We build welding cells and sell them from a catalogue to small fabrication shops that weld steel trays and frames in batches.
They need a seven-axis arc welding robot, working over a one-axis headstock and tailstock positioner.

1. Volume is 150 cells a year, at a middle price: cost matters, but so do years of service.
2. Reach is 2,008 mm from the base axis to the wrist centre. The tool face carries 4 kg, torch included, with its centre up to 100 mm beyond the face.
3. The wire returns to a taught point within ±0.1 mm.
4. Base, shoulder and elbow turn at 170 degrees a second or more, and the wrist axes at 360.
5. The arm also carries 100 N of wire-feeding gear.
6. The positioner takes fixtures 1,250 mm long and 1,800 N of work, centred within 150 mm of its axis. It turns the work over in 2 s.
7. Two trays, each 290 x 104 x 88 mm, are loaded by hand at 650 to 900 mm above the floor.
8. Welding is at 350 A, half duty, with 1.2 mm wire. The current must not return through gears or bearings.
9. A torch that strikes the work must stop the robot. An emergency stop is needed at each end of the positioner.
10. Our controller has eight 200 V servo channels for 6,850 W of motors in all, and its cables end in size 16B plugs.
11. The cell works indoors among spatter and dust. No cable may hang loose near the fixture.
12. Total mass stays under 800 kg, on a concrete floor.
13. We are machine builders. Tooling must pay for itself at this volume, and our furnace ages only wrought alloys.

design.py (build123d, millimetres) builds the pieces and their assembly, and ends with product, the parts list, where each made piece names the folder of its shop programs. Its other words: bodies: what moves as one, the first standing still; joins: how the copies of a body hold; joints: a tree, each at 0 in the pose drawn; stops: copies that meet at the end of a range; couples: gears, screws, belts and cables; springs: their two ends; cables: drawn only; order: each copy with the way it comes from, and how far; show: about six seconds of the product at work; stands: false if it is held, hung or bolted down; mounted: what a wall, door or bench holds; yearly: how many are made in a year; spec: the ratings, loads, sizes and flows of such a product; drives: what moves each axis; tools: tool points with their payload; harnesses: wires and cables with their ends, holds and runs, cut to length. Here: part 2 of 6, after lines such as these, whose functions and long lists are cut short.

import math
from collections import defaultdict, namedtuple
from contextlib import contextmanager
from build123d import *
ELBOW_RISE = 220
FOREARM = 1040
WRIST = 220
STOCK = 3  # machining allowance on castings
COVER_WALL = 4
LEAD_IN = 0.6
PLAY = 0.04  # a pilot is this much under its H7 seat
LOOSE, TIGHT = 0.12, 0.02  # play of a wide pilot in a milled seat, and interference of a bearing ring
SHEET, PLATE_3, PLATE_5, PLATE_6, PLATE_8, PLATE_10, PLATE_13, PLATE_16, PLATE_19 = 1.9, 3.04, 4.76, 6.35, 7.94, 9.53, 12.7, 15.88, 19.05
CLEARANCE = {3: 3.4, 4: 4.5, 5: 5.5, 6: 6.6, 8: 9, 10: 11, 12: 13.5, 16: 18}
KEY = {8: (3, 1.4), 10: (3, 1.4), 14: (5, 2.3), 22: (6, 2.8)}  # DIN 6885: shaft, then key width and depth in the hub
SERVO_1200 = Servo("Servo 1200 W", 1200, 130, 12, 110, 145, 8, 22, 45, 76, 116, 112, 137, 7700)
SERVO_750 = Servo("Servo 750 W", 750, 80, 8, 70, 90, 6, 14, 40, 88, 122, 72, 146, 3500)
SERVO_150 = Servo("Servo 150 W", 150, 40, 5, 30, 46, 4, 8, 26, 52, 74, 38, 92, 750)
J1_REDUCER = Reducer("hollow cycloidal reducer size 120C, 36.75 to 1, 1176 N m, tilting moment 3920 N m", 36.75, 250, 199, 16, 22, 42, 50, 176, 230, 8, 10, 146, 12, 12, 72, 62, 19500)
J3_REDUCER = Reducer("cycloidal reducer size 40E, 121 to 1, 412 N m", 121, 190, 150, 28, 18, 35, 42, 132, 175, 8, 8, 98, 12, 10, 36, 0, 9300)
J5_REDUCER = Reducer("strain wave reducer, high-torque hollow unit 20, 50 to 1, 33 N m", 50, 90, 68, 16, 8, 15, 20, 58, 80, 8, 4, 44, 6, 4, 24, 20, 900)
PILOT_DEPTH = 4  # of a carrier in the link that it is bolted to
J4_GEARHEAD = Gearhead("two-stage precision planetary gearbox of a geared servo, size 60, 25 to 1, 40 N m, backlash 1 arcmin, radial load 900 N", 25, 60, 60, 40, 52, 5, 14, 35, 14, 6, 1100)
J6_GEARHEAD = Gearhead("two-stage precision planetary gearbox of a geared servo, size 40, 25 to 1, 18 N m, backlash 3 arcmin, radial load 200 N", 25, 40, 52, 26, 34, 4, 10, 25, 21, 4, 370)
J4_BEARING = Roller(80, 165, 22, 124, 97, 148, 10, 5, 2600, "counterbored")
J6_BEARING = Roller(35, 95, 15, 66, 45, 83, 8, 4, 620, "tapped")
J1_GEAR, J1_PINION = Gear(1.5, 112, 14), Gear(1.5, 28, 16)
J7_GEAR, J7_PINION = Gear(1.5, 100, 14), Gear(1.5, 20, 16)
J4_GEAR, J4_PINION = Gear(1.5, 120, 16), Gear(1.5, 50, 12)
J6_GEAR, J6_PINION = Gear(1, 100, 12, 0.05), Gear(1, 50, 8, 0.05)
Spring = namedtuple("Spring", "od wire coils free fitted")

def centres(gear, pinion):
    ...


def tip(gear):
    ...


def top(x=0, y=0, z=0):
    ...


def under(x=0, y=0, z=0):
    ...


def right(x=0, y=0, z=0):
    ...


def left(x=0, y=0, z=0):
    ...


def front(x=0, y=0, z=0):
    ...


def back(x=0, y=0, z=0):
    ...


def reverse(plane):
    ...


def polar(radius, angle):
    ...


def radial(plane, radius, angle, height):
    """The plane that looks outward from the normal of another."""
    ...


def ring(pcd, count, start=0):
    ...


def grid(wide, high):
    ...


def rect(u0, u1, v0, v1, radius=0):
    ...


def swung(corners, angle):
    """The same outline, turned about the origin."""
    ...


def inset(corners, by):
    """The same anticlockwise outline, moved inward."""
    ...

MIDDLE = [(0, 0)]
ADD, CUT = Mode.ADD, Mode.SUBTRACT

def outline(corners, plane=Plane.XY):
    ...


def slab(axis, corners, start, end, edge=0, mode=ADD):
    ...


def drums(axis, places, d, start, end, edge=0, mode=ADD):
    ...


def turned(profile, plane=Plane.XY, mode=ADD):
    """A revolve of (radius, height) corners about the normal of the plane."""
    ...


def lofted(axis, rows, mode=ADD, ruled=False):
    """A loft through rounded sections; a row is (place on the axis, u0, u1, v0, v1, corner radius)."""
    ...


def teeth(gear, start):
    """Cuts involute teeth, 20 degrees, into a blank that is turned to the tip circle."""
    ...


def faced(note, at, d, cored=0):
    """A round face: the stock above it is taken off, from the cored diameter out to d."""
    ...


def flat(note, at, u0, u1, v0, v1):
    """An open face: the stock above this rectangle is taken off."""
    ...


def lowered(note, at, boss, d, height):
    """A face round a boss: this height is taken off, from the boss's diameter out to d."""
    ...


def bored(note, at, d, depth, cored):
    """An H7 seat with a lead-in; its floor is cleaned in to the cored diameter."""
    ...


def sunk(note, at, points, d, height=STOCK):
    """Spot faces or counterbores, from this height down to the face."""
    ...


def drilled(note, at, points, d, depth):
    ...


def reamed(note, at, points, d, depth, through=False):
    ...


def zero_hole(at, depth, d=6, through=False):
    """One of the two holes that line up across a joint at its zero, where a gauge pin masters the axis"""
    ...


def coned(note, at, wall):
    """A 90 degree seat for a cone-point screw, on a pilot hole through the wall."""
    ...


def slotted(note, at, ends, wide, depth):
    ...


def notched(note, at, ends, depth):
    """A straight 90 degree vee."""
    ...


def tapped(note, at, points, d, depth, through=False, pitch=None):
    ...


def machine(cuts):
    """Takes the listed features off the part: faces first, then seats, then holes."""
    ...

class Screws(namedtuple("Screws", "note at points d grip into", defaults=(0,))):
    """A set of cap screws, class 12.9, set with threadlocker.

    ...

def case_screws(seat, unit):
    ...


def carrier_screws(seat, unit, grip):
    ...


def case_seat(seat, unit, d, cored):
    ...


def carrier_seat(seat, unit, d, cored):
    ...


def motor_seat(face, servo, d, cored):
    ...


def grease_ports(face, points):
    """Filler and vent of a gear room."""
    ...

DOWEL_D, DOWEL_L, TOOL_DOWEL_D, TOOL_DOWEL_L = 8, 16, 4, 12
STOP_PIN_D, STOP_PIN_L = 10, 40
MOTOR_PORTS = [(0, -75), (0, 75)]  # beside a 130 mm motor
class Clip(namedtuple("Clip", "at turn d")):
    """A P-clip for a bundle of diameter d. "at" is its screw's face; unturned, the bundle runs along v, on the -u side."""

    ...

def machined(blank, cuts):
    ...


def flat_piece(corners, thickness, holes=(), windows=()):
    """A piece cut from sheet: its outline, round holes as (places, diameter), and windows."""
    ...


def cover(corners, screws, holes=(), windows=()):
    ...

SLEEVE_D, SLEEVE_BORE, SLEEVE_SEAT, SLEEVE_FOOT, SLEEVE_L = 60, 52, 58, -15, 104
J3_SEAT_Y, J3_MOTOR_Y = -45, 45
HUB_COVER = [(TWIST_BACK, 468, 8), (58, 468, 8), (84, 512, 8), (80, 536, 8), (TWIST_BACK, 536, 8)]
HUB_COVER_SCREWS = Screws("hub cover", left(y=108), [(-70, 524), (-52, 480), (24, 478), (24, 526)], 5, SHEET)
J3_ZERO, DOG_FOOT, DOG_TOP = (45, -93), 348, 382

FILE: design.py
def make_hub_cover():
    return cover([(-x, z, r) for x, z, r in HUB_COVER], HUB_COVER_SCREWS)


# ---------------------------------------------------------------- elbow housing
ELBOW_RING_D, J4_HOUSING_D, ELBOW_FRONT = 220, 216, 140
LOBE_ANGLE = -30
LOBE = polar(centres(J4_GEAR, J4_PINION), LOBE_ANGLE)  # the J4 pinion, from the J4 axis
J3_SEAT, J3_MOTOR = right(y=J3_SEAT_Y), left(y=J3_MOTOR_Y)
J4_SEAT = front(98, 0, ELBOW_RISE)
J4_GEARHEAD_SEAT = back(101, LOBE[0], ELBOW_RISE + LOBE[1])
J4_BEARING_SCREWS = Screws("J4 bearing", J4_SEAT, ring(J4_BEARING.outer_pcd, J4_BEARING.screws, 18), 5, J4_BEARING.width - 5.5)
J4_GEARHEAD_SCREWS = Screws("gearhead", reverse(J4_GEARHEAD_SEAT), ring(J4_GEARHEAD.pcd, 4, 45), 5, 9)
J4_COVER_SCREWS = Screws("gear cover", front(ELBOW_FRONT, 0, ELBOW_RISE), [*[polar(101, a) for a in range(15, 315, 45)], polar(175, LOBE_ANGLE)], 5, 10)
ELBOW_BOX, ELBOW_BOX_Y = rect(10, 130, 124, 236, 10), -166
ELBOW_COVER_SCREWS = Screws("side cover", right(y=ELBOW_BOX_Y), [(17, 131), (123, 131), (123, 229), (17, 229)], 4, SHEET)
ELBOW_CLIP = Clip(right(66, -130, 150), 0, 24)
ELBOW_PAD = Screws("stop pad", under(112, -100, 82), MIDDLE, 8, 0)  # meets the twist arm past the folded limit
ELBOW_REAR_PAD = Screws("stop pad", under(-112, -108, 82), MIDDLE, 8, 0)  # meets its back past the straight limit
J4_DOG_ANGLE = -38
J4_ZERO, J4_STOP = polar(100, J4_DOG_ANGLE), polar(91, J4_DOG_ANGLE + 180)
BRACKET_SCREWS = Screws("feeder bracket", top(0, 0, 138), [(-62, -26), (-62, 26), (-36, -26), (-36, 26)], 6, PLATE_8)
J3_PORTS = grease_ports(J3_MOTOR, MOTOR_PORTS)
ELBOW_CUTS = [
    *case_seat(J3_SEAT, J3_REDUCER, 200, 130), flat("side cover face", ELBOW_COVER_SCREWS.at, 9, 131, 123, 237), ELBOW_COVER_SCREWS.taps(), *ELBOW_CLIP.cuts(),
    *motor_seat(J3_MOTOR, SERVO_1200, 176, 90), J3_PORTS.taps(through=16),
    flat("gear cover face", J4_COVER_SCREWS.at, -110, 166, -122, 110), J4_COVER_SCREWS.taps(),
    faced("bearing rim", J4_SEAT.offset(20), 186, 159), bored("J4 bearing seat", J4_SEAT.offset(20), J4_BEARING.od, 20, 130), J4_BEARING_SCREWS.taps(through=12),
    faced("gearhead screws", J4_GEARHEAD_SCREWS.at.offset(9), 66, 34), bored("gearhead pilot", J4_GEARHEAD_SCREWS.at.offset(9), J4_GEARHEAD.pilot, 13, 34),
    J4_GEARHEAD_SCREWS.holes(), faced("gearhead seat", J4_GEARHEAD_SEAT, 66, 34),
    BRACKET_SCREWS.taps(), ELBOW_PAD.taps(), ELBOW_REAR_PAD.taps(), zero_hole(right(J3_ZERO[0], J3_SEAT_Y + 1, J3_ZERO[1]), 10),
    *[tapped("bracket hole", radial(J3_SEAT, ELBOW_RING_D / 2, angle, -24), MIDDLE, 6, 8) for angle in (-5, -48)], tapped("bracket hole", front(132, 3, 106), MIDDLE, 6, 8),
    *[tapped("lobe hole", radial(front(0, LOBE[0], ELBOW_RISE + LOBE[1]), 64, angle, x), MIDDLE, 8, 10) for angle, x in ((15, 120), (-52, 76))]]


def lobed(d, lobe_d, distance, angle, blend):
    """Outline of a gear case: a circle round the gear, blended into one round the pinion."""
    with BuildSketch(Plane.XY.rotated((0, 0, angle)), mode=Mode.PRIVATE) as shape:
        Circle(d / 2)
        with Locations(Location((distance, 0), 180)):
            Circle(lobe_d / 2)
        fillet(shape.vertices(), blend)
    return shape.sketch


def j4_cover_outline():
    return lobed(J4_HOUSING_D, 108, centres(J4_GEAR, J4_PINION), LOBE_ANGLE, 60)


def elbow_casting():
    j4, lobe = [(0, ELBOW_RISE)], [(LOBE[0], ELBOW_RISE + LOBE[1])]
    with BuildPart() as elbow:
        drums("y", MIDDLE, ELBOW_RING_D, J3_SEAT_Y + 1, 42, edge=(2, 8))
        drums("y", MIDDLE, 194, J3_SEAT_Y - STOCK, 0)
        drums("y", MIDDLE, 170, 0, J3_MOTOR_Y + STOCK)
        slab("y", [(-75, 20), (106, 0), (128, 138), (-75, 138, 6)], -42, 39, edge=5)
        slab("x", [(-41, 70), (38, 70), (38, 94, 22), (172, 94, 58), (172, 192, 58), (60, 280), (-41, 200)], 15, 132, edge=6)
        drums("x", j4, J4_HOUSING_D + 2, 25, 134, edge=(14, 0))
        extrude(J4_COVER_SCREWS.at.offset(STOCK) * j4_cover_outline(), amount=20, dir=(-1, 0, 0))
        slab("y", ELBOW_BOX, ELBOW_BOX_Y - STOCK, -30)
        slab("y", rect(93, 129, ELBOW_PAD.at.origin.Z, 130, 4), -120, -30, edge=3)
        slab("x", rect(-14, 14, 320, 342, 4), 96, 130, edge=3)  # sling lug
        slab("z", [(-60, 30), (-130, -40, 30), (-130, -124, 14), (-94, -124, 14), (-90, -42), (-60, -42)], ELBOW_REAR_PAD.at.origin.Z, 120, edge=3)
        # rooms
        turned([(0, 10), (72, 10), (72, -26), (65, -26), (65, -36), (96, -36, 6), (96, -74, 6), (45, -74), (45, -100), (0, -100)], J3_SEAT, CUT)
        slab("y", [(-62, 20, 8), (92, 0, 8), (112, 114, 10), (-62, 118, 10)], -8, 28, edge=4, mode=CUT)
        slab("x", [(10, 103), (72, 103, 4), (57, 134, 4), (10, 114)], 27, 122, mode=CUT)
        drums("y", ring(SERVO_1200.pcd, 4, 45), 22, 20, 32)
        slab("x", [(u, ELBOW_RISE + v) for u, v in (polar(r, LOBE_ANGLE + a) for r, a in ((80, -21), (125, -13), (125, 13), (80, 21)))], 0, 85, mode=CUT)
        slab("x", rect(0, 93, 195, 300), 10, 25, mode=CUT)
        turned([(0, -90), (92, -90), (92, -12, 6), (65, -12), (65, 3), (79.5, 3), (79.5, 23), (91, 23), (91, 19.5), (95, 19.5), (95, 50), (0, 50)], J4_SEAT, CUT)
        turned([(0, 100), (47, 100), (47, 45, 5), (37, 35), (37, 0), (32, 0), (32, 3), (17, 3), (17, -12), (32, -12), (32, -9), (36, -9), (36, -16.5), (42, -16.5), (42, -50), (0, -50)], J4_GEARHEAD_SEAT, CUT)
        slab("y", rect(20, 120, 134, 226, 14), -175, -112, mode=CUT)
        slab("y", rect(26, 84, 178, 224, 12), -120, -60, mode=CUT)
        slab("z", rect(26, 80, -180, -124, 8), 115, 140, mode=CUT)
        drums("y", [tuple(ELBOW_CLIP.at.origin)[::2]], 20, ELBOW_CLIP.at.origin.Y - STOCK, -105)
    return elbow.part


def make_elbow_housing():
    return machined(elbow_casting(), ELBOW_CUTS)


def make_elbow_side_cover():
    return cover(ELBOW_BOX, ELBOW_COVER_SCREWS)


J4_HUB_D, J4_SEAL_OD, J4_SEAL_W = 110, 130, 12
LOBE_T = 11  # the cover's lobe lies lower than its ring
J4_GREASE = Screws("grease plug", top(*polar(158, LOBE_ANGLE), LOBE_T), MIDDLE, 10, 0)
J4_VENT = grease_ports(top(z=LOBE_T), [(113, -87)])
J4_STOP_DEPTH = 11  # the forearm's dog meets this pin past each limit
J4_COVER_CUTS = [
    bored("seal seat", under(), J4_SEAL_OD, J4_SEAL_W, J4_HUB_D + 6), sunk("pinion screw", under(*LOBE, 8.4), MIDDLE, 32, 8.4),
    sunk("cover screws", top(z=J4_COVER_SCREWS.grip), J4_COVER_SCREWS.points, 9.5, 6), drilled("cover screws", top(z=J4_COVER_SCREWS.grip), J4_COVER_SCREWS.points, CLEARANCE[5], 10),
    lowered("lobe", top(z=LOBE_T), J4_HOUSING_D + 2, 368, PLATE_16 - LOBE_T), J4_GREASE.taps(through=LOBE_T), J4_VENT.taps(through=LOBE_T),
    reamed("stop pin", top(z=PLATE_16), [J4_STOP], STOP_PIN_D, J4_STOP_DEPTH), zero_hole(top(*J4_ZERO, PLATE_16), 8)]


def j4_cover_blank():
    with BuildPart() as blank:
        extrude(j4_cover_outline(), amount=PLATE_16)
        Hole(J4_HUB_D / 2 + 3)
    return blank.part


def make_j4_gear_cover():
    return machined(j4_cover_blank(), J4_COVER_CUTS)


# ---------------------------------------------------------------- forearm tube and wrist fork
TUBE_START, TUBE_END, TUBE_D, TUBE_FLANGE = 158, 600, 136, 134
J4_HUB_END = TUBE_START + 3
TUBE_SCREWS = Screws("J4 gear", back(J4_HUB_END), ring(J4_BEARING.inner_pcd, J4_BEARING.screws), 5, J4_HUB_END - J4_SEAT.origin.X - 5.5)
FORK_SCREWS = Screws("fork flange", back(TUBE_END), grid(110, 110), 8, 14)
FORK_DOWELS = [(-59, 34), (59, 34)]
GUIDE_PATH, GUIDE_BEND, GUIDE_EYE_Y = [(328, 0), (630, -20), (695, 21)], 170, -30
GUIDE_BORE, GUIDE_D, GUIDE_SEAT, GUIDE_SEAT_DEPTH = 27, 33, 114, 5  # the cable's union nut passes the bore
GUIDE_START, GUIDE_KNEE = [Vector(x, 0, z) for x, z in GUIDE_PATH[:2]]
GUIDE_MOUTH = Plane(GUIDE_START, (0, 1, 0), GUIDE_KNEE - GUIDE_START)
GUIDE_COLLAR = GUIDE_MOUTH.offset(241)
TUBE_CUTS = [
    faced("rear face", back(TUBE_START), 172, 76), bored("gear pilot", back(TUBE_START), J4_HUB_D, 3, 76), TUBE_SCREWS.taps(),
    flat("front face", front(TUBE_END), -68, 68, -68, 68), drilled("fork screws", front(TUBE_END), FORK_SCREWS.points, CLEARANCE[8], FORK_SCREWS.grip),
    bored("torch guide seat", front(TUBE_END), GUIDE_SEAT, GUIDE_SEAT_DEPTH, 104),
    reamed("fork dowels", front(TUBE_END), FORK_DOWELS, DOWEL_D, DOWEL_L / 2), zero_hole(back(TUBE_START + 1, *J4_ZERO), 12, through=True)]


def forearm_tube_casting():
    half, r = TUBE_FLANGE / 2, TUBE_D / 2
    with BuildPart() as tube:
        turned([(0, TUBE_START - STOCK), (83, TUBE_START - STOCK), (83, 170, 4), (78, 176, 4), (r + 1, 240, 100), (r - 2, 590), (0, 590)], front())
        slab("x", rect(-half, half, -half, half, 13), TUBE_END - FORK_SCREWS.grip, TUBE_END + STOCK)
        with BuildPart(mode=Mode.PRIVATE) as dog:
            slab("z", [(TUBE_START + 1, 60), (TUBE_START + 1, 95), (200, 95, 6), (285, 60)], -20, 20, edge=2)
            slab("x", rect(80, 108, -9, 9, 8), TUBE_START + 1, TUBE_START + 13)
        add(dog.part, rotation=(J4_DOG_ANGLE, 0, 0))  # J4 stop dog, with the ear for the zero pin
        turned([(0, 150), (38, 150), (38, 178), (67, 192, 10), (r - 6, 240, 100), (r - 9, 570, 10), (52, 584), (52, 610), (0, 610)], front(), CUT)
    return tube.part


def make_forearm_tube():
    return machined(forearm_tube_casting(), TUBE_CUTS)


def make_torch_guide():
    """Keeps the torch cable near the J4 axis and off the wrist's wires, lets it twist over its whole length, and leads it up into its arch"""
    with BuildPart() as guide:
        with BuildLine(Plane.XZ) as centre:
            FilletPolyline(*GUIDE_PATH, radius=GUIDE_BEND)
        path = centre.wire()
        with BuildSketch(GUIDE_MOUTH):
            Circle(GUIDE_D / 2)
            Circle(GUIDE_BORE / 2, mode=CUT)
        sweep(path=path)
        fillet([edge for end in (0, 1) for edge in guide.edges().filter_by(GeomType.CIRCLE) if (edge.arc_center - path @ end).length < 0.01], 1.2)
        turned(rect(GUIDE_D / 2 - 1, GUIDE_D / 2 + 2, 0, 3), GUIDE_COLLAR)
    return guide.part


def make_guide_flange():
    """Holds the torch guide in the front of the forearm tube, and has an eye for the wrist's wires"""
    seat, bore = TUBE_END - GUIDE_SEAT_DEPTH, GUIDE_D / 2 + 0.15
    with BuildPart() as flange:
        drums("x", MIDDLE, GUIDE_SEAT - 0.3, seat, TUBE_END - 0.3)
        turned([(0, -24), (bore + 3, -24, 2), (bore + 5.5, 0), (bore + 5.5, 29), (0, 29)], GUIDE_COLLAR)
        slab("y", [(seat - 44, 0), (seat, 46), (seat, -48), (seat - 44, -30)], -1.5, 1.5)  # ribs
        slab("z", [(seat - 44, 10), (seat, 44), (seat, 10)], -17, -14)
        drums("x", [(GUIDE_EYE_Y, 0)], 28, seat - 8, seat + 1, edge=(1, 0))
        turned([(0, -30), (bore, -30), (bore, 0), (bore + 2.8, 0), (bore + 2.8, 36), (0, 36)], GUIDE_COLLAR, CUT)
        turned([(0, seat - 8), (11, seat - 8), (9, seat - 5, 4), (9, TUBE_END - 3, 4), (11, TUBE_END), (0, TUBE_END)], front(y=GUIDE_EYE_Y), CUT)
    return flange.part


CHEEK_INNER, CHEEK_FLOOR, CHEEK_FACE, CHEEK_RIM, BELT_COVER_H = -72, -84, -112, 10, 28
CHEEK = [(612, -97, 22), (750, -97, 80), (835, -66, 100), (FOREARM + 55, -54, 52), (FOREARM + 55, 56, 52), (860, 48, 200), (760, 56, 100), (612, 56, 22)]
J5_SEAT = left(FOREARM, CHEEK_INNER, 0)
BELT_PITCH, BELT_TEETH, BELT_W, MOTOR_PULLEY, WRIST_PULLEY = 3, 288, 9, 25, 40  # HTD 3M
BELT_SPAN, J5_MOTOR_Z = 383.18, -63
BELT_SLOPE = math.degrees(math.asin(-J5_MOTOR_Z / BELT_SPAN))
J5_MOTOR = left(FOREARM - polar(BELT_SPAN, BELT_SLOPE)[0], CHEEK_FLOOR, J5_MOTOR_Z)
J5_PLATE_SCREWS = Screws("motor plate", right(*J5_MOTOR.origin), [(-31, 4), (32, 12), (32, -12)], 4, PLATE_5)
BELT_COVER_SCREWS = Screws("belt cover", right(y=CHEEK_FACE), [(621, -20), (715, -88), (900, -54), (1000, -49), (1086, 0), (1000, 44), (870, 40), (690, 47)], 4, 19)
FORK_CLIP = Clip(right(730, CHEEK_FLOOR - 6, 26), 90, 10)
WRIST_CLIP = Clip(right(950, CHEEK_FACE, 30), 90, 5)
J5_LEAD_CLIP = Clip(right(772, CHEEK_FLOOR - 1, -40), 90, 5)  # keeps the J5 motor's leads under the belt
J5_ZERO = (-60, -4)
FORK_CUTS = [
    flat("cover face", BELT_COVER_SCREWS.at, 610, FOREARM + 56, -98, 58), BELT_COVER_SCREWS.taps(), WRIST_CLIP.screws.taps(), *FORK_CLIP.cuts(), *J5_LEAD_CLIP.cuts(),
    sunk("motor plate pads", J5_PLATE_SCREWS.at, J5_PLATE_SCREWS.points, 14), J5_PLATE_SCREWS.taps(),
    faced("reducer seat", J5_SEAT, 100, 62), bored("reducer spigot", J5_SEAT, J5_REDUCER.spigot, 13, 62), case_screws(J5_SEAT, J5_REDUCER).taps(through=12),
    zero_hole(right(FOREARM + J5_ZERO[0], CHEEK_FLOOR, J5_ZERO[1]), 11, through=True),
    flat("flange face", FORK_SCREWS.at, -68, 68, -68, 68), FORK_SCREWS.taps(), reamed("tube dowels", FORK_SCREWS.at, FORK_DOWELS, DOWEL_D, DOWEL_L / 2)]


def wrist_fork_casting():
    half, motor_x = TUBE_FLANGE / 2, J5_MOTOR.origin.X
    with BuildPart() as fork:
        lofted("x", [(613, -110, 62, -92, 60, 36), (680, -110, 63, -95, 61, 38), (750, -110, 60, -93, 55, 36), (850, -110, 50, -62, 47, 30)])
        slab("z", [(655, 90), (742, -10, 60), (786, -74, 90), (900, -74), (900, 90)], -120, 120, mode=CUT)  # the slanted mouth
        slab("x", rect(-half, half, -half, half, 13), TUBE_END - STOCK, 622, edge=(0, 3))
        slab("y", CHEEK, CHEEK_FACE - STOCK, CHEEK_INNER - 1, edge=(0, 7))
        drums("y", [(FOREARM, 0)], 93, CHEEK_FLOOR, CHEEK_INNER + STOCK)
        lofted("x", [(590, -42, 48, -38, 52, 44), (690, -44, 49, -36, 51, 42), (750, -52, 56, -44, 49, 44), (850, -69, 70, -70, 60, 50)], mode=CUT)  # trough of the torch cable
        slab("z", [(732, 20), (744, -53, 12), (850, -71), (850, 20)], 4, 120, mode=CUT)
        # rooms
        slab("y", inset(CHEEK, CHEEK_RIM), CHEEK_FACE - 10, CHEEK_FLOOR, mode=CUT)
        slab("y", [(motor_x - 40, -87, 12), (motor_x + 45, -87, 4), (motor_x + 45, -39, 4), (motor_x - 40, -39, 4)], -90, CHEEK_FLOOR + 1.5, mode=CUT)
        drums("y", [(motor_x + u, J5_MOTOR_Z + v) for u, v in J5_PLATE_SCREWS.points], 10, CHEEK_FLOOR - STOCK, CHEEK_FLOOR + 3)
        slab("y", rect(motor_x - 25, motor_x + 25, -86, -41, 5), -90, 18, mode=CUT)
        slab("y", rect(motor_x, motor_x + 56, -77, -51, 5), -66, 8, mode=CUT)  # way of the J5 motor's leads
        slab("y", [(634, -7, 6), (696, -7, 6), (696, 18, 6), (634, 8, 6)], -90, -20, mode=CUT)
        drums("y", [(FOREARM, 0)], 62, -90, -60, mode=CUT)
        slab("y", rect(700, 760, -78, -52, 8), -90, -40, edge=(0, 6), mode=CUT)
        drums("y", BELT_COVER_SCREWS.points, 12, CHEEK_FACE - STOCK, CHEEK_FLOOR + 1)
        for clip in (FORK_CLIP, WRIST_CLIP, J5_LEAD_CLIP):
            drums("y", [tuple(clip.at.origin)[::2]], 13, clip.at.origin.Y - STOCK, -80)
    return fork.part


def make_wrist_fork():
    return machined(wrist_fork_casting(), FORK_CUTS)


BELT_COVER_CUTS = [flat("joint face", left(y=CHEEK_FACE), -FOREARM - 56, -610, -98, 58), BELT_COVER_SCREWS.seats(10), BELT_COVER_SCREWS.holes()]

def belt_cover_casting():
    with BuildPart() as lid:
        slab("y", CHEEK, CHEEK_FACE - BELT_COVER_H, CHEEK_FACE + STOCK, edge=(9, 0))
        slab("y", inset(CHEEK, CHEEK_RIM), CHEEK_FACE - BELT_COVER_H + COVER_WALL, CHEEK_FACE + 10, edge=(4, 0), mode=CUT)
        drums("y", BELT_COVER_SCREWS.points, 14, CHEEK_FACE - BELT_COVER_H + 3.5, CHEEK_FACE + STOCK)
    return lid.part


def make_belt_cover():
    return machined(belt_cover_casting(), BELT_COVER_CUTS)


J5_PLATE_CUTS = [tapped("motor screws", top(z=PLATE_5), ring(SERVO_150.pcd, 4, 45), 4, PLATE_5, through=True)]


def j5_plate_blank():
    slots = [rect(u - 3.5, u + 3.5, v - 2.4, v + 2.4, 2.3) for u, v in J5_PLATE_SCREWS.points]  # for the belt's tension
    return flat_piece([(-28, -22, 3), (41, -22, 4), (41, 22, 4), (-37, 22, 4), (-37, -8, 3)], PLATE_5, [(MIDDLE, SERVO_150.pilot + 0.4)], slots)


def make_j5_motor_plate():
    return machined(j5_plate_blank(), J5_PLATE_CUTS)


# ---------------------------------------------------------------- swing body
SWING_SEAT = left(y=CHEEK_INNER)  # the J5 seat, in the swing body's frame
SWING_OUTER, SWING_INNER = CHEEK_INNER + J5_REDUCER.face - PILOT_DEPTH, -25
J6_RING_D, J6_TOP, J6_ROOF, J6_BOTTOM = 120, -170, -196, -212
J6_PINION_X = -centres(J6_GEAR, J6_PINION)
J6_SEAT, J6_GEARHEAD_SEAT = under(z=-180), top(J6_PINION_X, 0, -191)
J5_CARRIER_SCREWS = carrier_screws(SWING_SEAT, J5_REDUCER, 6)
J6_BEARING_SCREWS = Screws("J6 bearing", J6_SEAT, ring(J6_BEARING.outer_pcd, J6_BEARING.screws, 180 / J6_BEARING.screws), 4, J6_BEARING.width - 4.5)
J6_GEARHEAD_SCREWS = Screws("gearhead", reverse(J6_GEARHEAD_SEAT), ring(J6_GEARHEAD.pcd, 4, 45), 4, J6_GEARHEAD_SEAT.origin.Z - J6_ROOF)
J6_COVER_SCREWS = Screws("gear cover", under(z=J6_BOTTOM), [*[polar(55.5, a) for a in (0, 60, 120, 240, 300)], (J6_PINION_X - 32, 0)], 3, 3)
SWING_COVER = [(-48, -58, 5), (44, -92, 5), (44, 44, 40), (-32, 44, 30), (-93, -43, 4), (-48, -43, 3)]
SWING_COVER_SCREWS = Screws("wire cover", left(y=SWING_INNER), [(-37, -22), (-26, -76), (0, 38)], 4, SHEET)
J6_HOOD_SCREWS = Screws("motor hood", left(J6_PINION_X, SWING_INNER, -110), [(31, -20), (31, 20)], 4, 6)
SWING_CLIP = Clip(left(-50, -42, -22), 53, 5)
LINER_D = 18
J6_COVER_DOWELS = [(J6_PINION_X, -32), (J6_PINION_X, 32)]  # the cover carries the outer bearing of the pinion
J6_BOSS = radial(top(), J6_RING_D / 2 + 3, 75, -190)  # pad for a seam sensor's bracket
SWING_CUTS = [
    flat("gear cover face", J6_COVER_SCREWS.at, -114, 62, -62, 62), J6_COVER_SCREWS.taps(),
    bored("gear room", J6_COVER_SCREWS.at, 104, 16, 89), bored("J6 bearing seat", under(z=J6_ROOF), J6_BEARING.od, 16, 70), J6_BEARING_SCREWS.taps(),
    bored("pinion room", under(J6_PINION_X, 0, J6_BOTTOM), 55, 16, 20), reamed("cover dowels", J6_COVER_SCREWS.at, J6_COVER_DOWELS, TOOL_DOWEL_D, TOOL_DOWEL_L / 2),
    bored("gearhead pilot", under(J6_PINION_X, 0, J6_ROOF), J6_GEARHEAD.pilot, 7, 20), J6_GEARHEAD_SCREWS.holes(),
    sunk("gearhead seat", J6_GEARHEAD_SEAT, MIDDLE, 44, 23), tapped("bracket holes", J6_BOSS, [(4, -20), (4, 20)], 5, 7),
    zero_hole(right(J5_ZERO[0], SWING_OUTER + 1, J5_ZERO[1]), 7),
    *carrier_seat(SWING_SEAT, J5_REDUCER, 76, 0), drilled("liner", right(y=SWING_OUTER + PILOT_DEPTH), MIDDLE, LINER_D, 8),
    J5_CARRIER_SCREWS.seats(), J5_CARRIER_SCREWS.holes(), SWING_COVER_SCREWS.taps(), J6_HOOD_SCREWS.taps(), *SWING_CLIP.cuts()]


def j6_cover_outline():
    return lobed(J6_RING_D, 74, -J6_PINION_X, 180, 20)


def swing_body_casting():
    with BuildPart() as swing:
        slab("y", [(40, -176), (50, 50, 46), (-36, 50, 40), (-100, -42, 20), (-114, -84, 8), (-114, -140, 8), (-40, -176)], SWING_OUTER + 1, SWING_INNER, edge=3)
        drums("y", MIDDLE, 70, SWING_OUTER - STOCK, SWING_OUTER + 5)
        drums("z", MIDDLE, J6_RING_D, -190, J6_TOP + 2, edge=(0, 3))
        drums("z", [(J6_PINION_X, 0)], 62, -190, J6_TOP + 1, edge=(0, 2))
        extrude(top(z=J6_BOTTOM - STOCK) * j6_cover_outline(), amount=37)
        extrude(outline(rect(-16, 16, -27, 27, 4), J6_BOSS), amount=12, dir=-J6_BOSS.z_dir)
        # rooms
        turned([(0, -220), (44.5, -220), (44.5, -183), (35, -183), (35, J6_TOP + 2), (0, J6_TOP + 2)], mode=CUT)
        drums("z", [(J6_PINION_X, 0)], 20, -220, J6_TOP + 2, mode=CUT)
        drums("y", MIDDLE, 60, -45, 0, mode=CUT)
        slab("y", [(-92, -94, 8), (-56, -94, 8), (-56, -56, 10), (0, -20), (-18, 16), (-92, -50, 12)], -45, 0, mode=CUT)
        drums("y", [tuple(SWING_CLIP.at.origin)[::2]], 20, -45, 0, mode=CUT)
        drums("y", [tuple(SWING_CLIP.at.origin)[::2]], 13, -46, SWING_CLIP.at.origin.Y + STOCK)
        slab("y", [(-100, -140, 8), (28, -152, 8), (32, -46, 8), (-20, -46, 8), (-46, -64, 8), (-46, -104, 8), (-100, -104, 8)], -60, -37, edge=(0, 3), mode=CUT)
    return swing.part


def make_swing_body():
    return machined(swing_body_casting(), SWING_CUTS)


def make_swing_cover():
    return cover([(-x, z, r) for x, z, r in SWING_COVER], SWING_COVER_SCREWS)


def make_j6_motor_hood():
    half, deep, low, high, wall, roof = 25, 50, -57, 66, 3, 2
    with BuildPart() as hood:
        slab("y", [(-half, 0), (half, 0), (half, deep, 7), (-half, deep, 7)], low, high)
        slab("y", [(-half - 1, 0), (half + 1, 0), (half + 1, deep + 1, 8), (-half - 1, deep + 1, 8)], low, low + 14)
        slab("z", rect(half - 1, 37, -27, 27, 3), 0, J6_HOOD_SCREWS.grip)
        slab("y", [(wall - half, 0), (half - wall, 0), (half - wall, deep - wall, 4.5), (wall - half, deep - wall, 4.5)], low, high - roof, mode=CUT)
        drums("z", [(0, low + 7)], 4, deep - wall, deep + 1, mode=CUT)  # vent
        drums("z", J6_HOOD_SCREWS.points, CLEARANCE[4], 0, J6_HOOD_SCREWS.grip, mode=CUT)
    return hood.part


TOOL_FACE_D, J6_SEAL_OD, J6_SEAL_W = 70, 80, 5
J6_ZERO = polar(45, -105)
# Ball bearing 6803 takes three fifths of the pinion's tooth load (650 N at the peak), and leaves the gearhead 180 N at the rated torque
PINION_BEARING_BORE, PINION_BEARING_OD, PINION_BEARING_W = 17, 26, 5
J6_COVER_CUTS = [
    bored("pinion bearing seat", under(J6_PINION_X), PINION_BEARING_OD, 4.6, 0), sunk("inner ring", under(J6_PINION_X, 0, PINION_BEARING_W), MIDDLE, 22, 1),
    reamed("cover dowels", under(), J6_COVER_DOWELS, TOOL_DOWEL_D, PLATE_6, through=True),
    bored("seal seat", under(), J6_SEAL_OD, J6_SEAL_W, TOOL_FACE_D + 2), zero_hole(top(J6_ZERO[0], -J6_ZERO[1], PLATE_6), 3.5, 4),
    sunk("cover screws", top(z=3), J6_COVER_SCREWS.points, 6.2, 3.4), drilled("cover screws", top(z=3), J6_COVER_SCREWS.points, CLEARANCE[3], 3)]


def j6_cover_blank():
    with BuildPart() as blank:
        extrude(j6_cover_outline(), amount=PLATE_6)
        Hole(TOOL_FACE_D / 2 + 1)
    return blank.part


def make_j6_gear_cover():
    return machined(j6_cover_blank(), J6_COVER_CUTS)


# ---------------------------------------------------------------- gears and sleeves
def chamfered(profile, size=LEAD_IN):
    """Breaks every outside corner of an anticlockwise (radius, height) profile that is square."""
    corners = []
    for before, here, after in zip(profile[-1:] + profile, profile, profile[1:] + profile):
        a, b = (Vector(here) - Vector(before)).normalized(), (Vector(after) - Vector(here)).normalized()
        square = here[0] > 0 and a.cross(b).Z > 0.99
        corners += [tuple(Vector(here) + way * size)[:2] for way in (-a, b)] if square else [here]
    return corners


Groove = namedtuple("Groove", "mouth floor start end")  # two radii, then two heights


def turned_piece(profile, cuts=(), gear=None, gear_at=0, keyed=0, grooves=()):
    with BuildPart() as piece:
        turned(profile)
        for recess in grooves:
            turned(rect(*recess), mode=CUT)
        if gear:
            teeth(gear, gear_at)
        if keyed:
            wide, deep = KEY[keyed]
            slab("z", rect(0, keyed / 2 + deep, -wide / 2, wide / 2), -60, 60, mode=CUT)
        machine(cuts)
    return piece.part


CENTRE_GEAR_SCREWS = Screws("centre gear", top(), ring(88, 4), 5, J1_GEAR.width)


def centre_gear_profile(gear):
    return chamfered([(J1_REDUCER.shaft / 2, 0), (tip(gear), 0), (tip(gear), gear.width), (J1_REDUCER.shaft / 2, gear.width)])


def pinion_profile(gear, shaft, hub, length):
    return chamfered([(shaft / 2, 0), (tip(gear), 0), (tip(gear), gear.width), (hub / 2, gear.width), (hub / 2, length), (shaft / 2, length)], 0.4)


J1_HUB, J7_HUB, PINION_L, SET_SCREW_Z = 36, 25, 30, 23
J1_PINION_PROFILE = pinion_profile(J1_PINION, SERVO_1200.shaft, J1_HUB, PINION_L)
J7_PINION_PROFILE = pinion_profile(J7_PINION, SERVO_750.shaft, J7_HUB, PINION_L)
J1_PINION_CUTS = [tapped("set screw", back(-J1_HUB / 2, 0, SET_SCREW_Z), MIDDLE, 4, (J1_HUB - SERVO_1200.shaft) / 2, through=True)]
J7_PINION_CUTS = [tapped("set screw", back(-J7_HUB / 2, 0, SET_SCREW_Z), MIDDLE, 4, (J7_HUB - SERVO_750.shaft) / 2, through=True)]


def make_j1_centre_gear():
    return turned_piece(centre_gear_profile(J1_GEAR), [CENTRE_GEAR_SCREWS.holes()], J1_GEAR)


def make_j7_centre_gear():
    return turned_piece(centre_gear_profile(J7_GEAR), [CENTRE_GEAR_SCREWS.holes()], J7_GEAR)


def make_j1_pinion():
    return turned_piece(J1_PINION_PROFILE, J1_PINION_CUTS, J1_PINION, keyed=SERVO_1200.shaft)


def make_j7_pinion():
    return turned_piece(J7_PINION_PROFILE, J7_PINION_CUTS, J7_PINION, keyed=SERVO_750.shaft)


def coil_spring(spring):
    return turned_piece(rect(spring.od / 2 - spring.wire, spring.od / 2, 0, spring.fitted))


# The wrist's pinions are split. Springs lie in the keyed half and press on pins in the sprung half, so that the two bear on opposite flanks of the gear,
# whichever way wrist and payload hang. Nothing is set, and wear is taken up.
# Three M4 screws hold the halves in line until the gear is in; their holes also take a puller.
MESH_SPRING = Spring(4.5, 0.8, 8, 15, 11)
J4_MESH_SPRING = MESH_SPRING._replace(od=6, wire=1.1, coils=6.5)  # J4 bears the wrist's own weight too
SPRUNG_W, END_PLAY, SPRING_SEAT, SEAT_CUTTER, MESH_PIN_D = 3.5, 0.1, -9, 2.381, 4
MESH_PIN_AT = SPRING_SEAT + MESH_SPRING.fitted + MESH_PIN_D / 2


class Split(namedtuple("Split", "gear teeth_at hub hub_l springs spring_r screw_pcd spring slot_w slot_depth pin_l")):
    """A split pinion. The keyed half stands on the shaft's shoulder, and the sprung half turns on its hub."""

    @property
    def face(self):
        return self.teeth_at + self.gear.width

    @property
    def hub_end(self):
        return self.face + self.hub_l + END_PLAY

    @property
    def sprung_gear(self):
        return self.gear._replace(width=SPRUNG_W)

    @property
    def lead(self):
        """The degrees by which the sprung half stands ahead: the backlash of the pair."""
        return math.degrees(4 * self.gear.backlash / (self.gear.module * self.gear.teeth))

    @property
    def angles(self):
        return range(0, 360, 360 // self.springs)

    @property
    def pins(self):
        return [swung([(self.spring_r, MESH_PIN_AT)], angle)[0] for angle in self.angles]

    @property
    def screws(self):
        return Screws("fitting screws", top(), ring(self.screw_pcd, 3, 180 / self.springs), 4, SPRUNG_W)

    def keyed_cuts(self):
        face, r, seat, half = top(z=self.face), self.spring_r, SPRING_SEAT + SEAT_CUTTER / 2, (self.spring.od - 0.5) / 2
        slot = [(r, SPRING_SEAT + self.slot_w / 2 + 0.3), (r, MESH_PIN_AT + MESH_SPRING.free - MESH_SPRING.fitted)]
        return [*[slotted("spring slot", face, swung(slot, angle + self.lead), self.slot_w, self.slot_depth) for angle in self.angles],
                *[slotted("spring seat", face, swung([(r - half, seat), (r + half, seat)], angle + self.lead), SEAT_CUTTER, self.slot_depth) for angle in self.angles],
                self.screws._replace(at=face).taps(through=self.gear.width)]

    def sprung_cuts(self):
        return [reamed("spring pins", top(z=SPRUNG_W), self.pins, MESH_PIN_D, SPRUNG_W, through=True), self.screws.holes()]


J4_SPLIT = Split(J4_PINION, 0, 24, SPRUNG_W, 6, 27, 40, J4_MESH_SPRING, slot_w=6.35, slot_depth=6.8, pin_l=10)
J6_SPLIT = Split(J6_PINION, 4.5, 18, 3.9, 3, 15, 34, MESH_SPRING, slot_w=4.763, slot_depth=4.8, pin_l=8)
J6_HUB, J6_PINION_L, END_WASHER_T = 20, J6_SPLIT.hub_end + PINION_BEARING_W, 4
J4_SPRUNG_PROFILE = chamfered([(J4_SPLIT.hub / 2, 0), (tip(J4_PINION), 0), (tip(J4_PINION), SPRUNG_W), (J4_SPLIT.hub / 2, SPRUNG_W)], 0.2)
J6_SPRUNG_PROFILE = chamfered([(J6_SPLIT.hub / 2, 0), (tip(J6_PINION), 0), (tip(J6_PINION), SPRUNG_W), (J6_HUB / 2, SPRUNG_W), (J6_HUB / 2, J6_SPLIT.hub_l), (J6_SPLIT.hub / 2, J6_SPLIT.hub_l)], 0.2)


def j4_pinion_profile(stock=0):
    """The stock is ground off the hub."""
    bore, hub = J4_GEARHEAD.shaft / 2, (J4_SPLIT.hub - PLAY) / 2 + stock
    return chamfered([(bore, 0), (tip(J4_PINION), 0), (tip(J4_PINION), J4_SPLIT.face), (hub, J4_SPLIT.face), (hub, J4_SPLIT.hub_end), (bore, J4_SPLIT.hub_end)], 0.4)


def j6_pinion_profile(stock=0):
    """The stock is ground off the hub and the bearing's seat."""
    bore, hub, seat = J6_GEARHEAD.shaft / 2, (J6_SPLIT.hub - PLAY) / 2 + stock, (PINION_BEARING_BORE + TIGHT / 2) / 2 + stock
    return chamfered([(bore, 0), (J6_HUB / 2, 0), (J6_HUB / 2, J6_SPLIT.teeth_at), (tip(J6_PINION), J6_SPLIT.teeth_at), (tip(J6_PINION), J6_SPLIT.face), (hub, J6_SPLIT.face),
                      (hub, J6_SPLIT.hub_end), (seat, J6_SPLIT.hub_end), (seat, J6_PINION_L), (bore, J6_PINION_L)], 0.2)


def make_j4_pinion():
    return turned_piece(j4_pinion_profile(), J4_SPLIT.keyed_cuts(), J4_PINION, keyed=J4_GEARHEAD.shaft)


def make_j6_pinion():
    return turned_piece(j6_pinion_profile(), J6_SPLIT.keyed_cuts(), J6_PINION, J6_SPLIT.teeth_at, J6_GEARHEAD.shaft)


def make_j4_sprung_half():
    return turned_piece(J4_SPRUNG_PROFILE, J4_SPLIT.sprung_cuts(), J4_SPLIT.sprung_gear)


def make_j6_sprung_half():
    return turned_piece(J6_SPRUNG_PROFILE, J6_SPLIT.sprung_cuts(), J6_SPLIT.sprung_gear)


J4_GEAR_X = J4_SEAT.origin.X + J4_BEARING.width
J4_GEAR_L, J4_TEETH_AT = J4_HUB_END - J4_GEAR_X, 2
J4_GEAR_PROFILE = chamfered([
    (37, -4), (40 - PLAY / 2, -4), (40 - PLAY / 2, 0), (58, 0), (58, J4_TEETH_AT), (tip(J4_GEAR), J4_TEETH_AT), (tip(J4_GEAR), J4_TEETH_AT + J4_GEAR.width),
    ((J4_HUB_D - LOOSE) / 2, J4_TEETH_AT + J4_GEAR.width), ((J4_HUB_D - LOOSE) / 2, J4_GEAR_L), (37, J4_GEAR_L)])
J4_GEAR_CUTS = [drilled("tube screws", top(z=J4_GEAR_L), TUBE_SCREWS.points, 5.8, J4_GEAR_L)]


def make_j4_gear():
    return turned_piece(J4_GEAR_PROFILE, J4_GEAR_CUTS, J4_GEAR, J4_TEETH_AT)


FLANGE_L, J6_TEETH_AT = WRIST + J6_SEAT.origin.Z - J6_BEARING.width, 9
FLANGE_TURN = 180 / J6_BEARING.screws
FLANGE_SCREWS = Screws("J6 bearing", under(z=FLANGE_L), ring(J6_BEARING.inner_pcd, J6_BEARING.screws, FLANGE_TURN), 4, 18)
TOOL_PCD, TOOL_BORE, TOOL_PILOT, TOOL_PILOT_L = 60, 30, 34, 5
TOOL_SCREWS = Screws("tool face", under(), ring(TOOL_PCD, 6, 30), 4, 6)
TOOL_FLANGE_PROFILE = chamfered([
    (TOOL_PILOT / 2, 0), ((TOOL_FACE_D - PLAY) / 2, 0), ((TOOL_FACE_D - PLAY) / 2, J6_TEETH_AT), (tip(J6_GEAR), J6_TEETH_AT), (tip(J6_GEAR), J6_TEETH_AT + J6_GEAR.width),
    (30, J6_TEETH_AT + J6_GEAR.width), (30, FLANGE_L), ((J6_BEARING.bore - PLAY) / 2, FLANGE_L), ((J6_BEARING.bore - PLAY) / 2, FLANGE_L + 3), (TOOL_BORE / 2, FLANGE_L + 3),
    (TOOL_BORE / 2, TOOL_PILOT_L + 0.5), (TOOL_PILOT / 2, TOOL_PILOT_L + 0.5)], 0.4)
TOOL_FLANGE_CUTS = [FLANGE_SCREWS.seats(FLANGE_L - FLANGE_SCREWS.grip), FLANGE_SCREWS.holes(), TOOL_SCREWS.taps(), reamed("tool dowel", under(TOOL_PCD / 2), MIDDLE, TOOL_DOWEL_D, TOOL_DOWEL_L / 2)]


def make_tool_flange():
    return turned_piece(TOOL_FLANGE_PROFILE, TOOL_FLANGE_CUTS, J6_GEAR, J6_TEETH_AT)


SLEEVE_PROFILE = chamfered([(SLEEVE_BORE / 2, SLEEVE_FOOT), (SLEEVE_SEAT / 2 + 0.04, SLEEVE_FOOT), (SLEEVE_SEAT / 2 + 0.04, 0), (SLEEVE_D / 2, 0), (SLEEVE_D / 2, SLEEVE_L), (SLEEVE_BORE / 2, SLEEVE_L)], 0.5)
# A guard is pressed in for good: its barb springs into a groove of the sleeve, and holds it when cold or creep has loosened the acetal
BARB_H, BARB_AT, BARB_PLAY, GUARD_SPIGOT_L = 0.4, 6, 0.2, 10
GUARD_PROFILE = [  # a flared mouth for each end of a sleeve
    (23.5, -GUARD_SPIGOT_L), (SLEEVE_BORE / 2 - 0.5, -GUARD_SPIGOT_L), (SLEEVE_BORE / 2 + BARB_H, -BARB_AT - 1), (SLEEVE_BORE / 2 + BARB_H, 0),
    (28.5, 0), (28.5, 8), (27, 8), (25, 7), (23.5, 4.5), (23, 1), (23, 1 - GUARD_SPIGOT_L)]
GUARD_GROOVES = [Groove(SLEEVE_BORE / 2 + BARB_H, SLEEVE_BORE / 2 + 0.04, -BARB_AT, 0)]
SLEEVE_GROOVES = [Groove(SLEEVE_BORE / 2, SLEEVE_BORE / 2 + BARB_H + BARB_PLAY, *sorted(mouth + inward * deep for deep in (BARB_AT - BARB_PLAY, GUARD_SPIGOT_L)))
                  for mouth, inward in ((SLEEVE_FOOT, 1), (SLEEVE_L, -1))]
LINER_L = 66
LINER_PROFILE = chamfered([  # its collar is caught between the swing body and the reducer's hollow shaft
    (7.5, 0), (LINER_D / 2 + 0.04, 0), (LINER_D / 2 + 0.04, 7), (11.5, 7), (11.5, 8.2), (LINER_D / 2 - 0.2, 8.2), (LINER_D / 2 - 0.2, LINER_L), (7.5, LINER_L)], 0.4)


def make_cable_sleeve():
    return turned_piece(SLEEVE_PROFILE, grooves=SLEEVE_GROOVES)


def make_cable_guard():
    return turned_piece(GUARD_PROFILE, grooves=GUARD_GROOVES)


def make_j5_liner():
    return turned_piece(LINER_PROFILE)


# ---------------------------------------------------------------- torch
# Only the cable's fitting, the power pin, the neck's inner tube, the tip holder and the tip are live, and all but the tip are covered.
MOUNT_D, MOUNT_T, MOUNT_BOSS, MOUNT_BOSS_L, TORCH_BODY_END = 102, 12, 74, 3, -150
BODY_PCD = 88
BODY_SCREWS = Screws("torch body", under(z=-MOUNT_T), [polar(BODY_PCD / 2, angle) for angle in (15, 75, 135, 255, 315)], 4, 8)
BODY_DOWEL = polar(BODY_PCD / 2, -45)
MOUNT_PROFILE = chamfered([
    (TOOL_BORE / 2 + 4, -MOUNT_T - MOUNT_BOSS_L), (MOUNT_BOSS / 2 - 0.03, -MOUNT_T - MOUNT_BOSS_L), (MOUNT_BOSS / 2 - 0.03, -MOUNT_T), (MOUNT_D / 2, -MOUNT_T), (MOUNT_D / 2, 0),
    ((TOOL_PILOT - PLAY) / 2, 0), ((TOOL_PILOT - PLAY) / 2, TOOL_PILOT_L), (TOOL_BORE / 2, TOOL_PILOT_L), (TOOL_BORE / 2, -3)], 0.4)
MOUNT_CUTS = [
    TOOL_SCREWS.seats(MOUNT_T + MOUNT_BOSS_L - TOOL_SCREWS.grip), TOOL_SCREWS.holes(), BODY_SCREWS.taps(through=MOUNT_T),
    reamed("tool dowel", under(TOOL_PCD / 2, 0, -MOUNT_T - MOUNT_BOSS_L), MIDDLE, TOOL_DOWEL_D, MOUNT_T + MOUNT_BOSS_L, through=True),
    reamed("body dowel", under(*BODY_DOWEL, -MOUNT_T), MIDDLE, TOOL_DOWEL_D, TOOL_DOWEL_L / 2), zero_hole(under(*J6_ZERO, -MOUNT_T), MOUNT_T, 4, through=True)]

# The neck: a copper tube, a glass-fibre sleeve and a steel jacket are slid together straight, and then bent as one in a jig that takes the jacket by its cone seat.
# A hard insulating bush is pressed into each reamed end of the jacket and set on the tube with ceramic cement, so the sleeve locates nothing.
NECK_D, NECK_WALL, JACKET_D, JACKET_WALL = 12.7, 2.8, 19.05, 1.6
NECK_START, PIN_END, JACKET_START, JACKET_SEAT, JACKET_SEAT_L = -96, -107, -117, 16, 12
NECK_BEND, NECK_R, NECK_ANGLE, NECK_TAIL = -280, 110, 50, 40
NECK_END = Pos(-NECK_R, 0, NECK_BEND) * Rot(0, NECK_ANGLE, 0) * Pos(NECK_R, 0, -NECK_TAIL) * Rot(180, 0, 0)  # z points out of the neck
BRAZE_GAP, HOLDER_D, HOLDER_BACK, JACKET_END = 0.05, 16, -12, -17
# The tip holder screws on with 1/2-20 UNF until its floor bears on the tube's faced nose, which carries current and heat and seals the gas.
# It is tightened by its flats with 10 N m; tip and nozzle take 2.5
NECK_PITCH, NECK_THREAD_L, HOLDER_SEAT, HOLDER_BORE, HOLDER_FLATS, NECK_NOSE_D, NECK_NOSE_L = 1.27, 11, 2, 11.4, 10, 11, 5
WIRE_LINER_D, WIRE_LINER_BORE, TIP_BACK = 3.6, 1.6, 36  # for 1.2 mm wire; the gas passes round it

# The cable's fittings, alike at torch and feeder: a 24 degree cone after ISO 8434-1, size 12L, drawn in by its union nut with 8 N m.
# The cone carries the current, and the O-ring on its nose seals the gas. Heights count from the seat's mouth
PIN_TOP, UNION_THREAD, UNION_PITCH, UNION_FLATS = -81, 18, 1.5, 22
CONE_MOUTH, CONE_SLOPE, CONE_THROAT, CONE_DEPTH, NOSE_D = 14.3, math.tan(math.radians(12)), 10.4, 12, 8
BARREL_D, COLLAR_TOP, CRIMP_START, BARREL_TOP, CRIMP_TOP = 12, 5, 11, 26, 41
UNION_SEAT = [(CONE_MOUTH / 2, 0), (CONE_THROAT / 2, (CONE_THROAT - CONE_MOUTH) / 2 / CONE_SLOPE), (CONE_THROAT / 2, -CONE_DEPTH)]
POWER_PIN_PROFILE = chamfered([
    (NECK_D / 2 + BRAZE_GAP, PIN_END), (UNION_THREAD / 2, PIN_END), (UNION_THREAD / 2, PIN_TOP), *[(r, PIN_TOP + z) for r, z in UNION_SEAT],
    (3, PIN_TOP - CONE_DEPTH), (3, NECK_START), (NECK_D / 2 + BRAZE_GAP, NECK_START)], 0.5)
NIPPLE_PROFILE = chamfered([  # the strands lie on the barrel, and the hose is pushed over the spigot above it
    (3.2, 0.4 - CONE_DEPTH), (NOSE_D / 2, 0.4 - CONE_DEPTH), (NOSE_D / 2, -8), (CONE_MOUTH / 2 - 8 * CONE_SLOPE, -8), (CONE_MOUTH / 2 + 2 * CONE_SLOPE, 2), (8, 2.6), (8, COLLAR_TOP),
    (BARREL_D / 2, COLLAR_TOP), (BARREL_D / 2, BARREL_TOP), (3, BARREL_TOP), (3, CRIMP_TOP - 1), (2.3, CRIMP_TOP - 1), (2.3, 4 - CONE_DEPTH)], 0.2)
CRIMP_PROFILE = chamfered([  # crimped three times: its lip on the barrel, its waist on the strands, its mouth on jacket and hose
    (BARREL_D / 2, CRIMP_START), (9, CRIMP_START), (9, BARREL_TOP - 3), (10.2, BARREL_TOP), (10.2, CRIMP_TOP), (8.7, CRIMP_TOP), (8.7, BARREL_TOP + 1), (7.6, BARREL_TOP - 2),
    (7.6, CRIMP_START + 2), (BARREL_D / 2, CRIMP_START + 2)], 0.3)

# The shock sensor. The collet that holds the neck rests with three pins in the vees of the sensor cap, and a spring of 590 N draws it into them.
# From 7 N m (22 N at the tip) it tilts, lifts the collet insulator and opens the switch; it gives 3 degrees or 3 mm, and falls back into its seat
SENSOR_D, CAP_TOP_Z, CAP_LEDGE, CAP_END, SENSOR_LIFT = 54, -120, -135, -186, 3
SEAT_Z, SEAT_PIN_D, SEAT_PIN_L, SEAT_PIN_R, SEAT_ANGLES = -121, 5, 16, 26.5, (0, 120, 240)
SENSOR_SPRING = Spring(40, 5, 4, 60, 44)
# Two springs hold the collet insulator on the pins with 18 N, forty times its weight, so that only the collet can lift it
TRIP_SPRING, TRIP_SPRINGS, TRIP_POCKET = Spring(4.5, 0.6, 10, 21, 17), ring(42, 2, 90), -105
COLLET_HEAD, COLLET_TOP, COLLET_THREAD, COLLET_THREAD_END, SPRING_NUT_H, TRIP_TOP = 42, -115, 28, -204, 7, -93
COLLET_D, COLLET_END, CLAMP_BORE, CLAMP_W, BOOT_END = 26, -260, 22, 9, -222
CAP_SCREWS = [radial(top(), SENSOR_D / 2, angle + 60, -143) for angle in SEAT_ANGLES]
NECK_SCREW = radial(top(), JACKET_D / 2, -90, -230)  # its cone point gives the neck its angle and its depth
COLLET_PROFILE = chamfered([
    (JACKET_D / 2 + 0.025, COLLET_END), (CLAMP_BORE / 2, COLLET_END), (CLAMP_BORE / 2, COLLET_END + CLAMP_W), (COLLET_D / 2, COLLET_END + CLAMP_W), (COLLET_D / 2, COLLET_THREAD_END - 1),
    (COLLET_THREAD / 2, COLLET_THREAD_END), (COLLET_THREAD / 2, 2 * SEAT_Z - COLLET_TOP), (COLLET_HEAD / 2, 2 * SEAT_Z - COLLET_TOP), (COLLET_HEAD / 2, COLLET_TOP), (JACKET_D / 2 + 0.025, COLLET_TOP)], 0.4)
COLLET_CUTS = [
    slotted("slit", radial(top(), COLLET_D / 2, 180, COLLET_END), [(-3, 0), (26, 0)], 2.381, 4),
    tapped("neck screw", NECK_SCREW.offset((COLLET_D - JACKET_D) / 2), MIDDLE, 5, 3.5, through=True),
    *[reamed("seat pin", radial(top(), COLLET_HEAD / 2, angle, SEAT_Z), MIDDLE, SEAT_PIN_D, (COLLET_HEAD - JACKET_D) / 2, through=True) for angle in SEAT_ANGLES]]
SENSOR_CAP_PROFILE = chamfered([
    (25, CAP_END), (SENSOR_D / 2, CAP_END), (SENSOR_D / 2, -167), (30, -165), (31, TORCH_BODY_END - 2), (31, TORCH_BODY_END), ((SENSOR_D - PLAY) / 2, TORCH_BODY_END), ((SENSOR_D - PLAY) / 2, CAP_TOP_Z),
    (23, CAP_TOP_Z), (23, CAP_LEDGE + 5), (16, CAP_LEDGE + 5), (16, CAP_LEDGE), (23, CAP_LEDGE), (23, -158), (25, -160)], 0.4)
SENSOR_CAP_CUTS = [
    *[notched("seat vee", top(z=CAP_TOP_Z), [polar(15, angle), polar(35, angle)], CAP_TOP_Z - SEAT_Z + SEAT_PIN_D / math.sqrt(2)) for angle in SEAT_ANGLES],
    *[coned("cap screw", at, 4) for at in CAP_SCREWS]]
COLLET_INSULATOR_PROFILE = chamfered([
    (23, SEAT_Z + SEAT_PIN_D / 2), (SENSOR_D / 2 - 0.1, SEAT_Z + SEAT_PIN_D / 2), (SENSOR_D / 2 - 0.1, TRIP_TOP), (14, TRIP_TOP), (14, COLLET_TOP + 5), (23, COLLET_TOP + 5)])
COLLET_INSULATOR_CUTS = [sunk("spring pockets", top(z=TRIP_POCKET), TRIP_SPRINGS, 5, TRIP_TOP - TRIP_POCKET)]

TORCH_BOX, TORCH_BOX_Y, LEDGE_BORE = rect(-110, 6, -102, -32, 8), 37, 36
TORCH_LID_SCREWS = Screws("torch lid", left(y=TORCH_BOX_Y), [(103, -96), (103, -38), (2, -96), (2, -38)], 3, SHEET)
LID_PLUG = rect(8, 22, -88, -48, 2)  # pulls out for a look at the cable's nut
SWITCH_SCREWS = Screws("sensor switch", left(-58, -16, -78), [(-8, 0), (8, 0)], 3, 7)
TORCH_BODY_CUTS = [
    flat("mounting face", top(z=-MOUNT_T), -50, 50, -50, 50), bored("mount pilot", top(z=-MOUNT_T), MOUNT_BOSS, MOUNT_BOSS_L + 0.5, 56),
    drilled("body screws", top(z=-MOUNT_T), [(u, -v) for u, v in BODY_SCREWS.points] + [J6_ZERO], CLEARANCE[4], BODY_SCREWS.grip),
    reamed("body dowel", top(z=-MOUNT_T), [BODY_DOWEL], TOOL_DOWEL_D, BODY_SCREWS.grip, through=True),
    flat("end face", under(z=TORCH_BODY_END), -32, 32, -32, 32), bored("sensor seat", under(z=TORCH_BODY_END), SENSOR_D, TRIP_TOP + SENSOR_LIFT - TORCH_BODY_END, LEDGE_BORE),
    *[tapped("cap screw", at.offset(5), MIDDLE, 5, 5, through=True) for at in CAP_SCREWS], TORCH_LID_SCREWS.taps(), SWITCH_SCREWS.taps()]

TIP_HOLDER_PROFILE = chamfered([
    (HOLDER_BORE / 2, HOLDER_BACK), (HOLDER_D / 2, HOLDER_BACK), (HOLDER_D / 2, 4), (7, 4), (7, 22), (6.2, 23), (6.2, 44), (2.5, 44), (2.5, HOLDER_SEAT), (HOLDER_BORE / 2, HOLDER_SEAT)], 0.3)
HOLDER_THREAD_L, FLAT_CUTTER = HOLDER_SEAT - NECK_NOSE_L - HOLDER_BACK, 6.35
TIP_HOLDER_FLATS = [slotted("spanner flat", top(z=44), [(u, side * (HOLDER_FLATS + FLAT_CUTTER) / 2) for u in (-7, 7)], FLAT_CUTTER, 12) for side in (-1, 1)]

TIP_HOLDER_CUTS = [
    drilled("gas holes", front(6.2, 0, 28), MIDDLE, 2.5, 12.4), tapped("contact tip", top(z=44), MIDDLE, 6, 10),
    tapped("neck", under(z=HOLDER_BACK), MIDDLE, NECK_D, HOLDER_THREAD_L, through=True, pitch=NECK_PITCH)]
NECK_BUSH_BORE, NECK_BUSH_D = NECK_D + 0.06, JACKET_SEAT + 0.08
NECK_BUSH_PROFILE = chamfered([
    (NECK_BUSH_BORE / 2, JACKET_START - JACKET_SEAT_L), (NECK_BUSH_D / 2, JACKET_START - JACKET_SEAT_L), (NECK_BUSH_D / 2, JACKET_START), (UNION_THREAD / 2, JACKET_START),
    (UNION_THREAD / 2, PIN_END), (NECK_BUSH_BORE / 2, PIN_END)], 0.3)
NECK_INSULATOR_PROFILE = chamfered([
    (NECK_BUSH_BORE / 2, JACKET_END - JACKET_SEAT_L), (NECK_BUSH_D / 2, JACKET_END - JACKET_SEAT_L), (NECK_BUSH_D / 2, JACKET_END), (JACKET_D / 2, JACKET_END), (JACKET_D / 2, -2),
    (11.5, -2), (11.5, 4), (HOLDER_D / 2 + 0.05, 4), (HOLDER_D / 2 + 0.05, HOLDER_BACK - 1), (NECK_BUSH_BORE / 2, HOLDER_BACK - 1)], 0.3)
INSULATOR_PROFILE = chamfered([(7.5, 4), (10.5, 4), (10.5, 8), (8.5, 8), (8.5, 21), (7, 21), (7, 8), (7.5, 7)], 0.3)
NOZZLE_PROFILE = [(8.48, 8.4), (8.9, 8), (10, 8), (10, 62), (9.4, 80), (8.48, 80)]
NOZZLE_THREAD = 14  # M14x1
CONTACT_TIP_END = 78


def make_torch_mount():
    return turned_piece(MOUNT_PROFILE, MOUNT_CUTS)
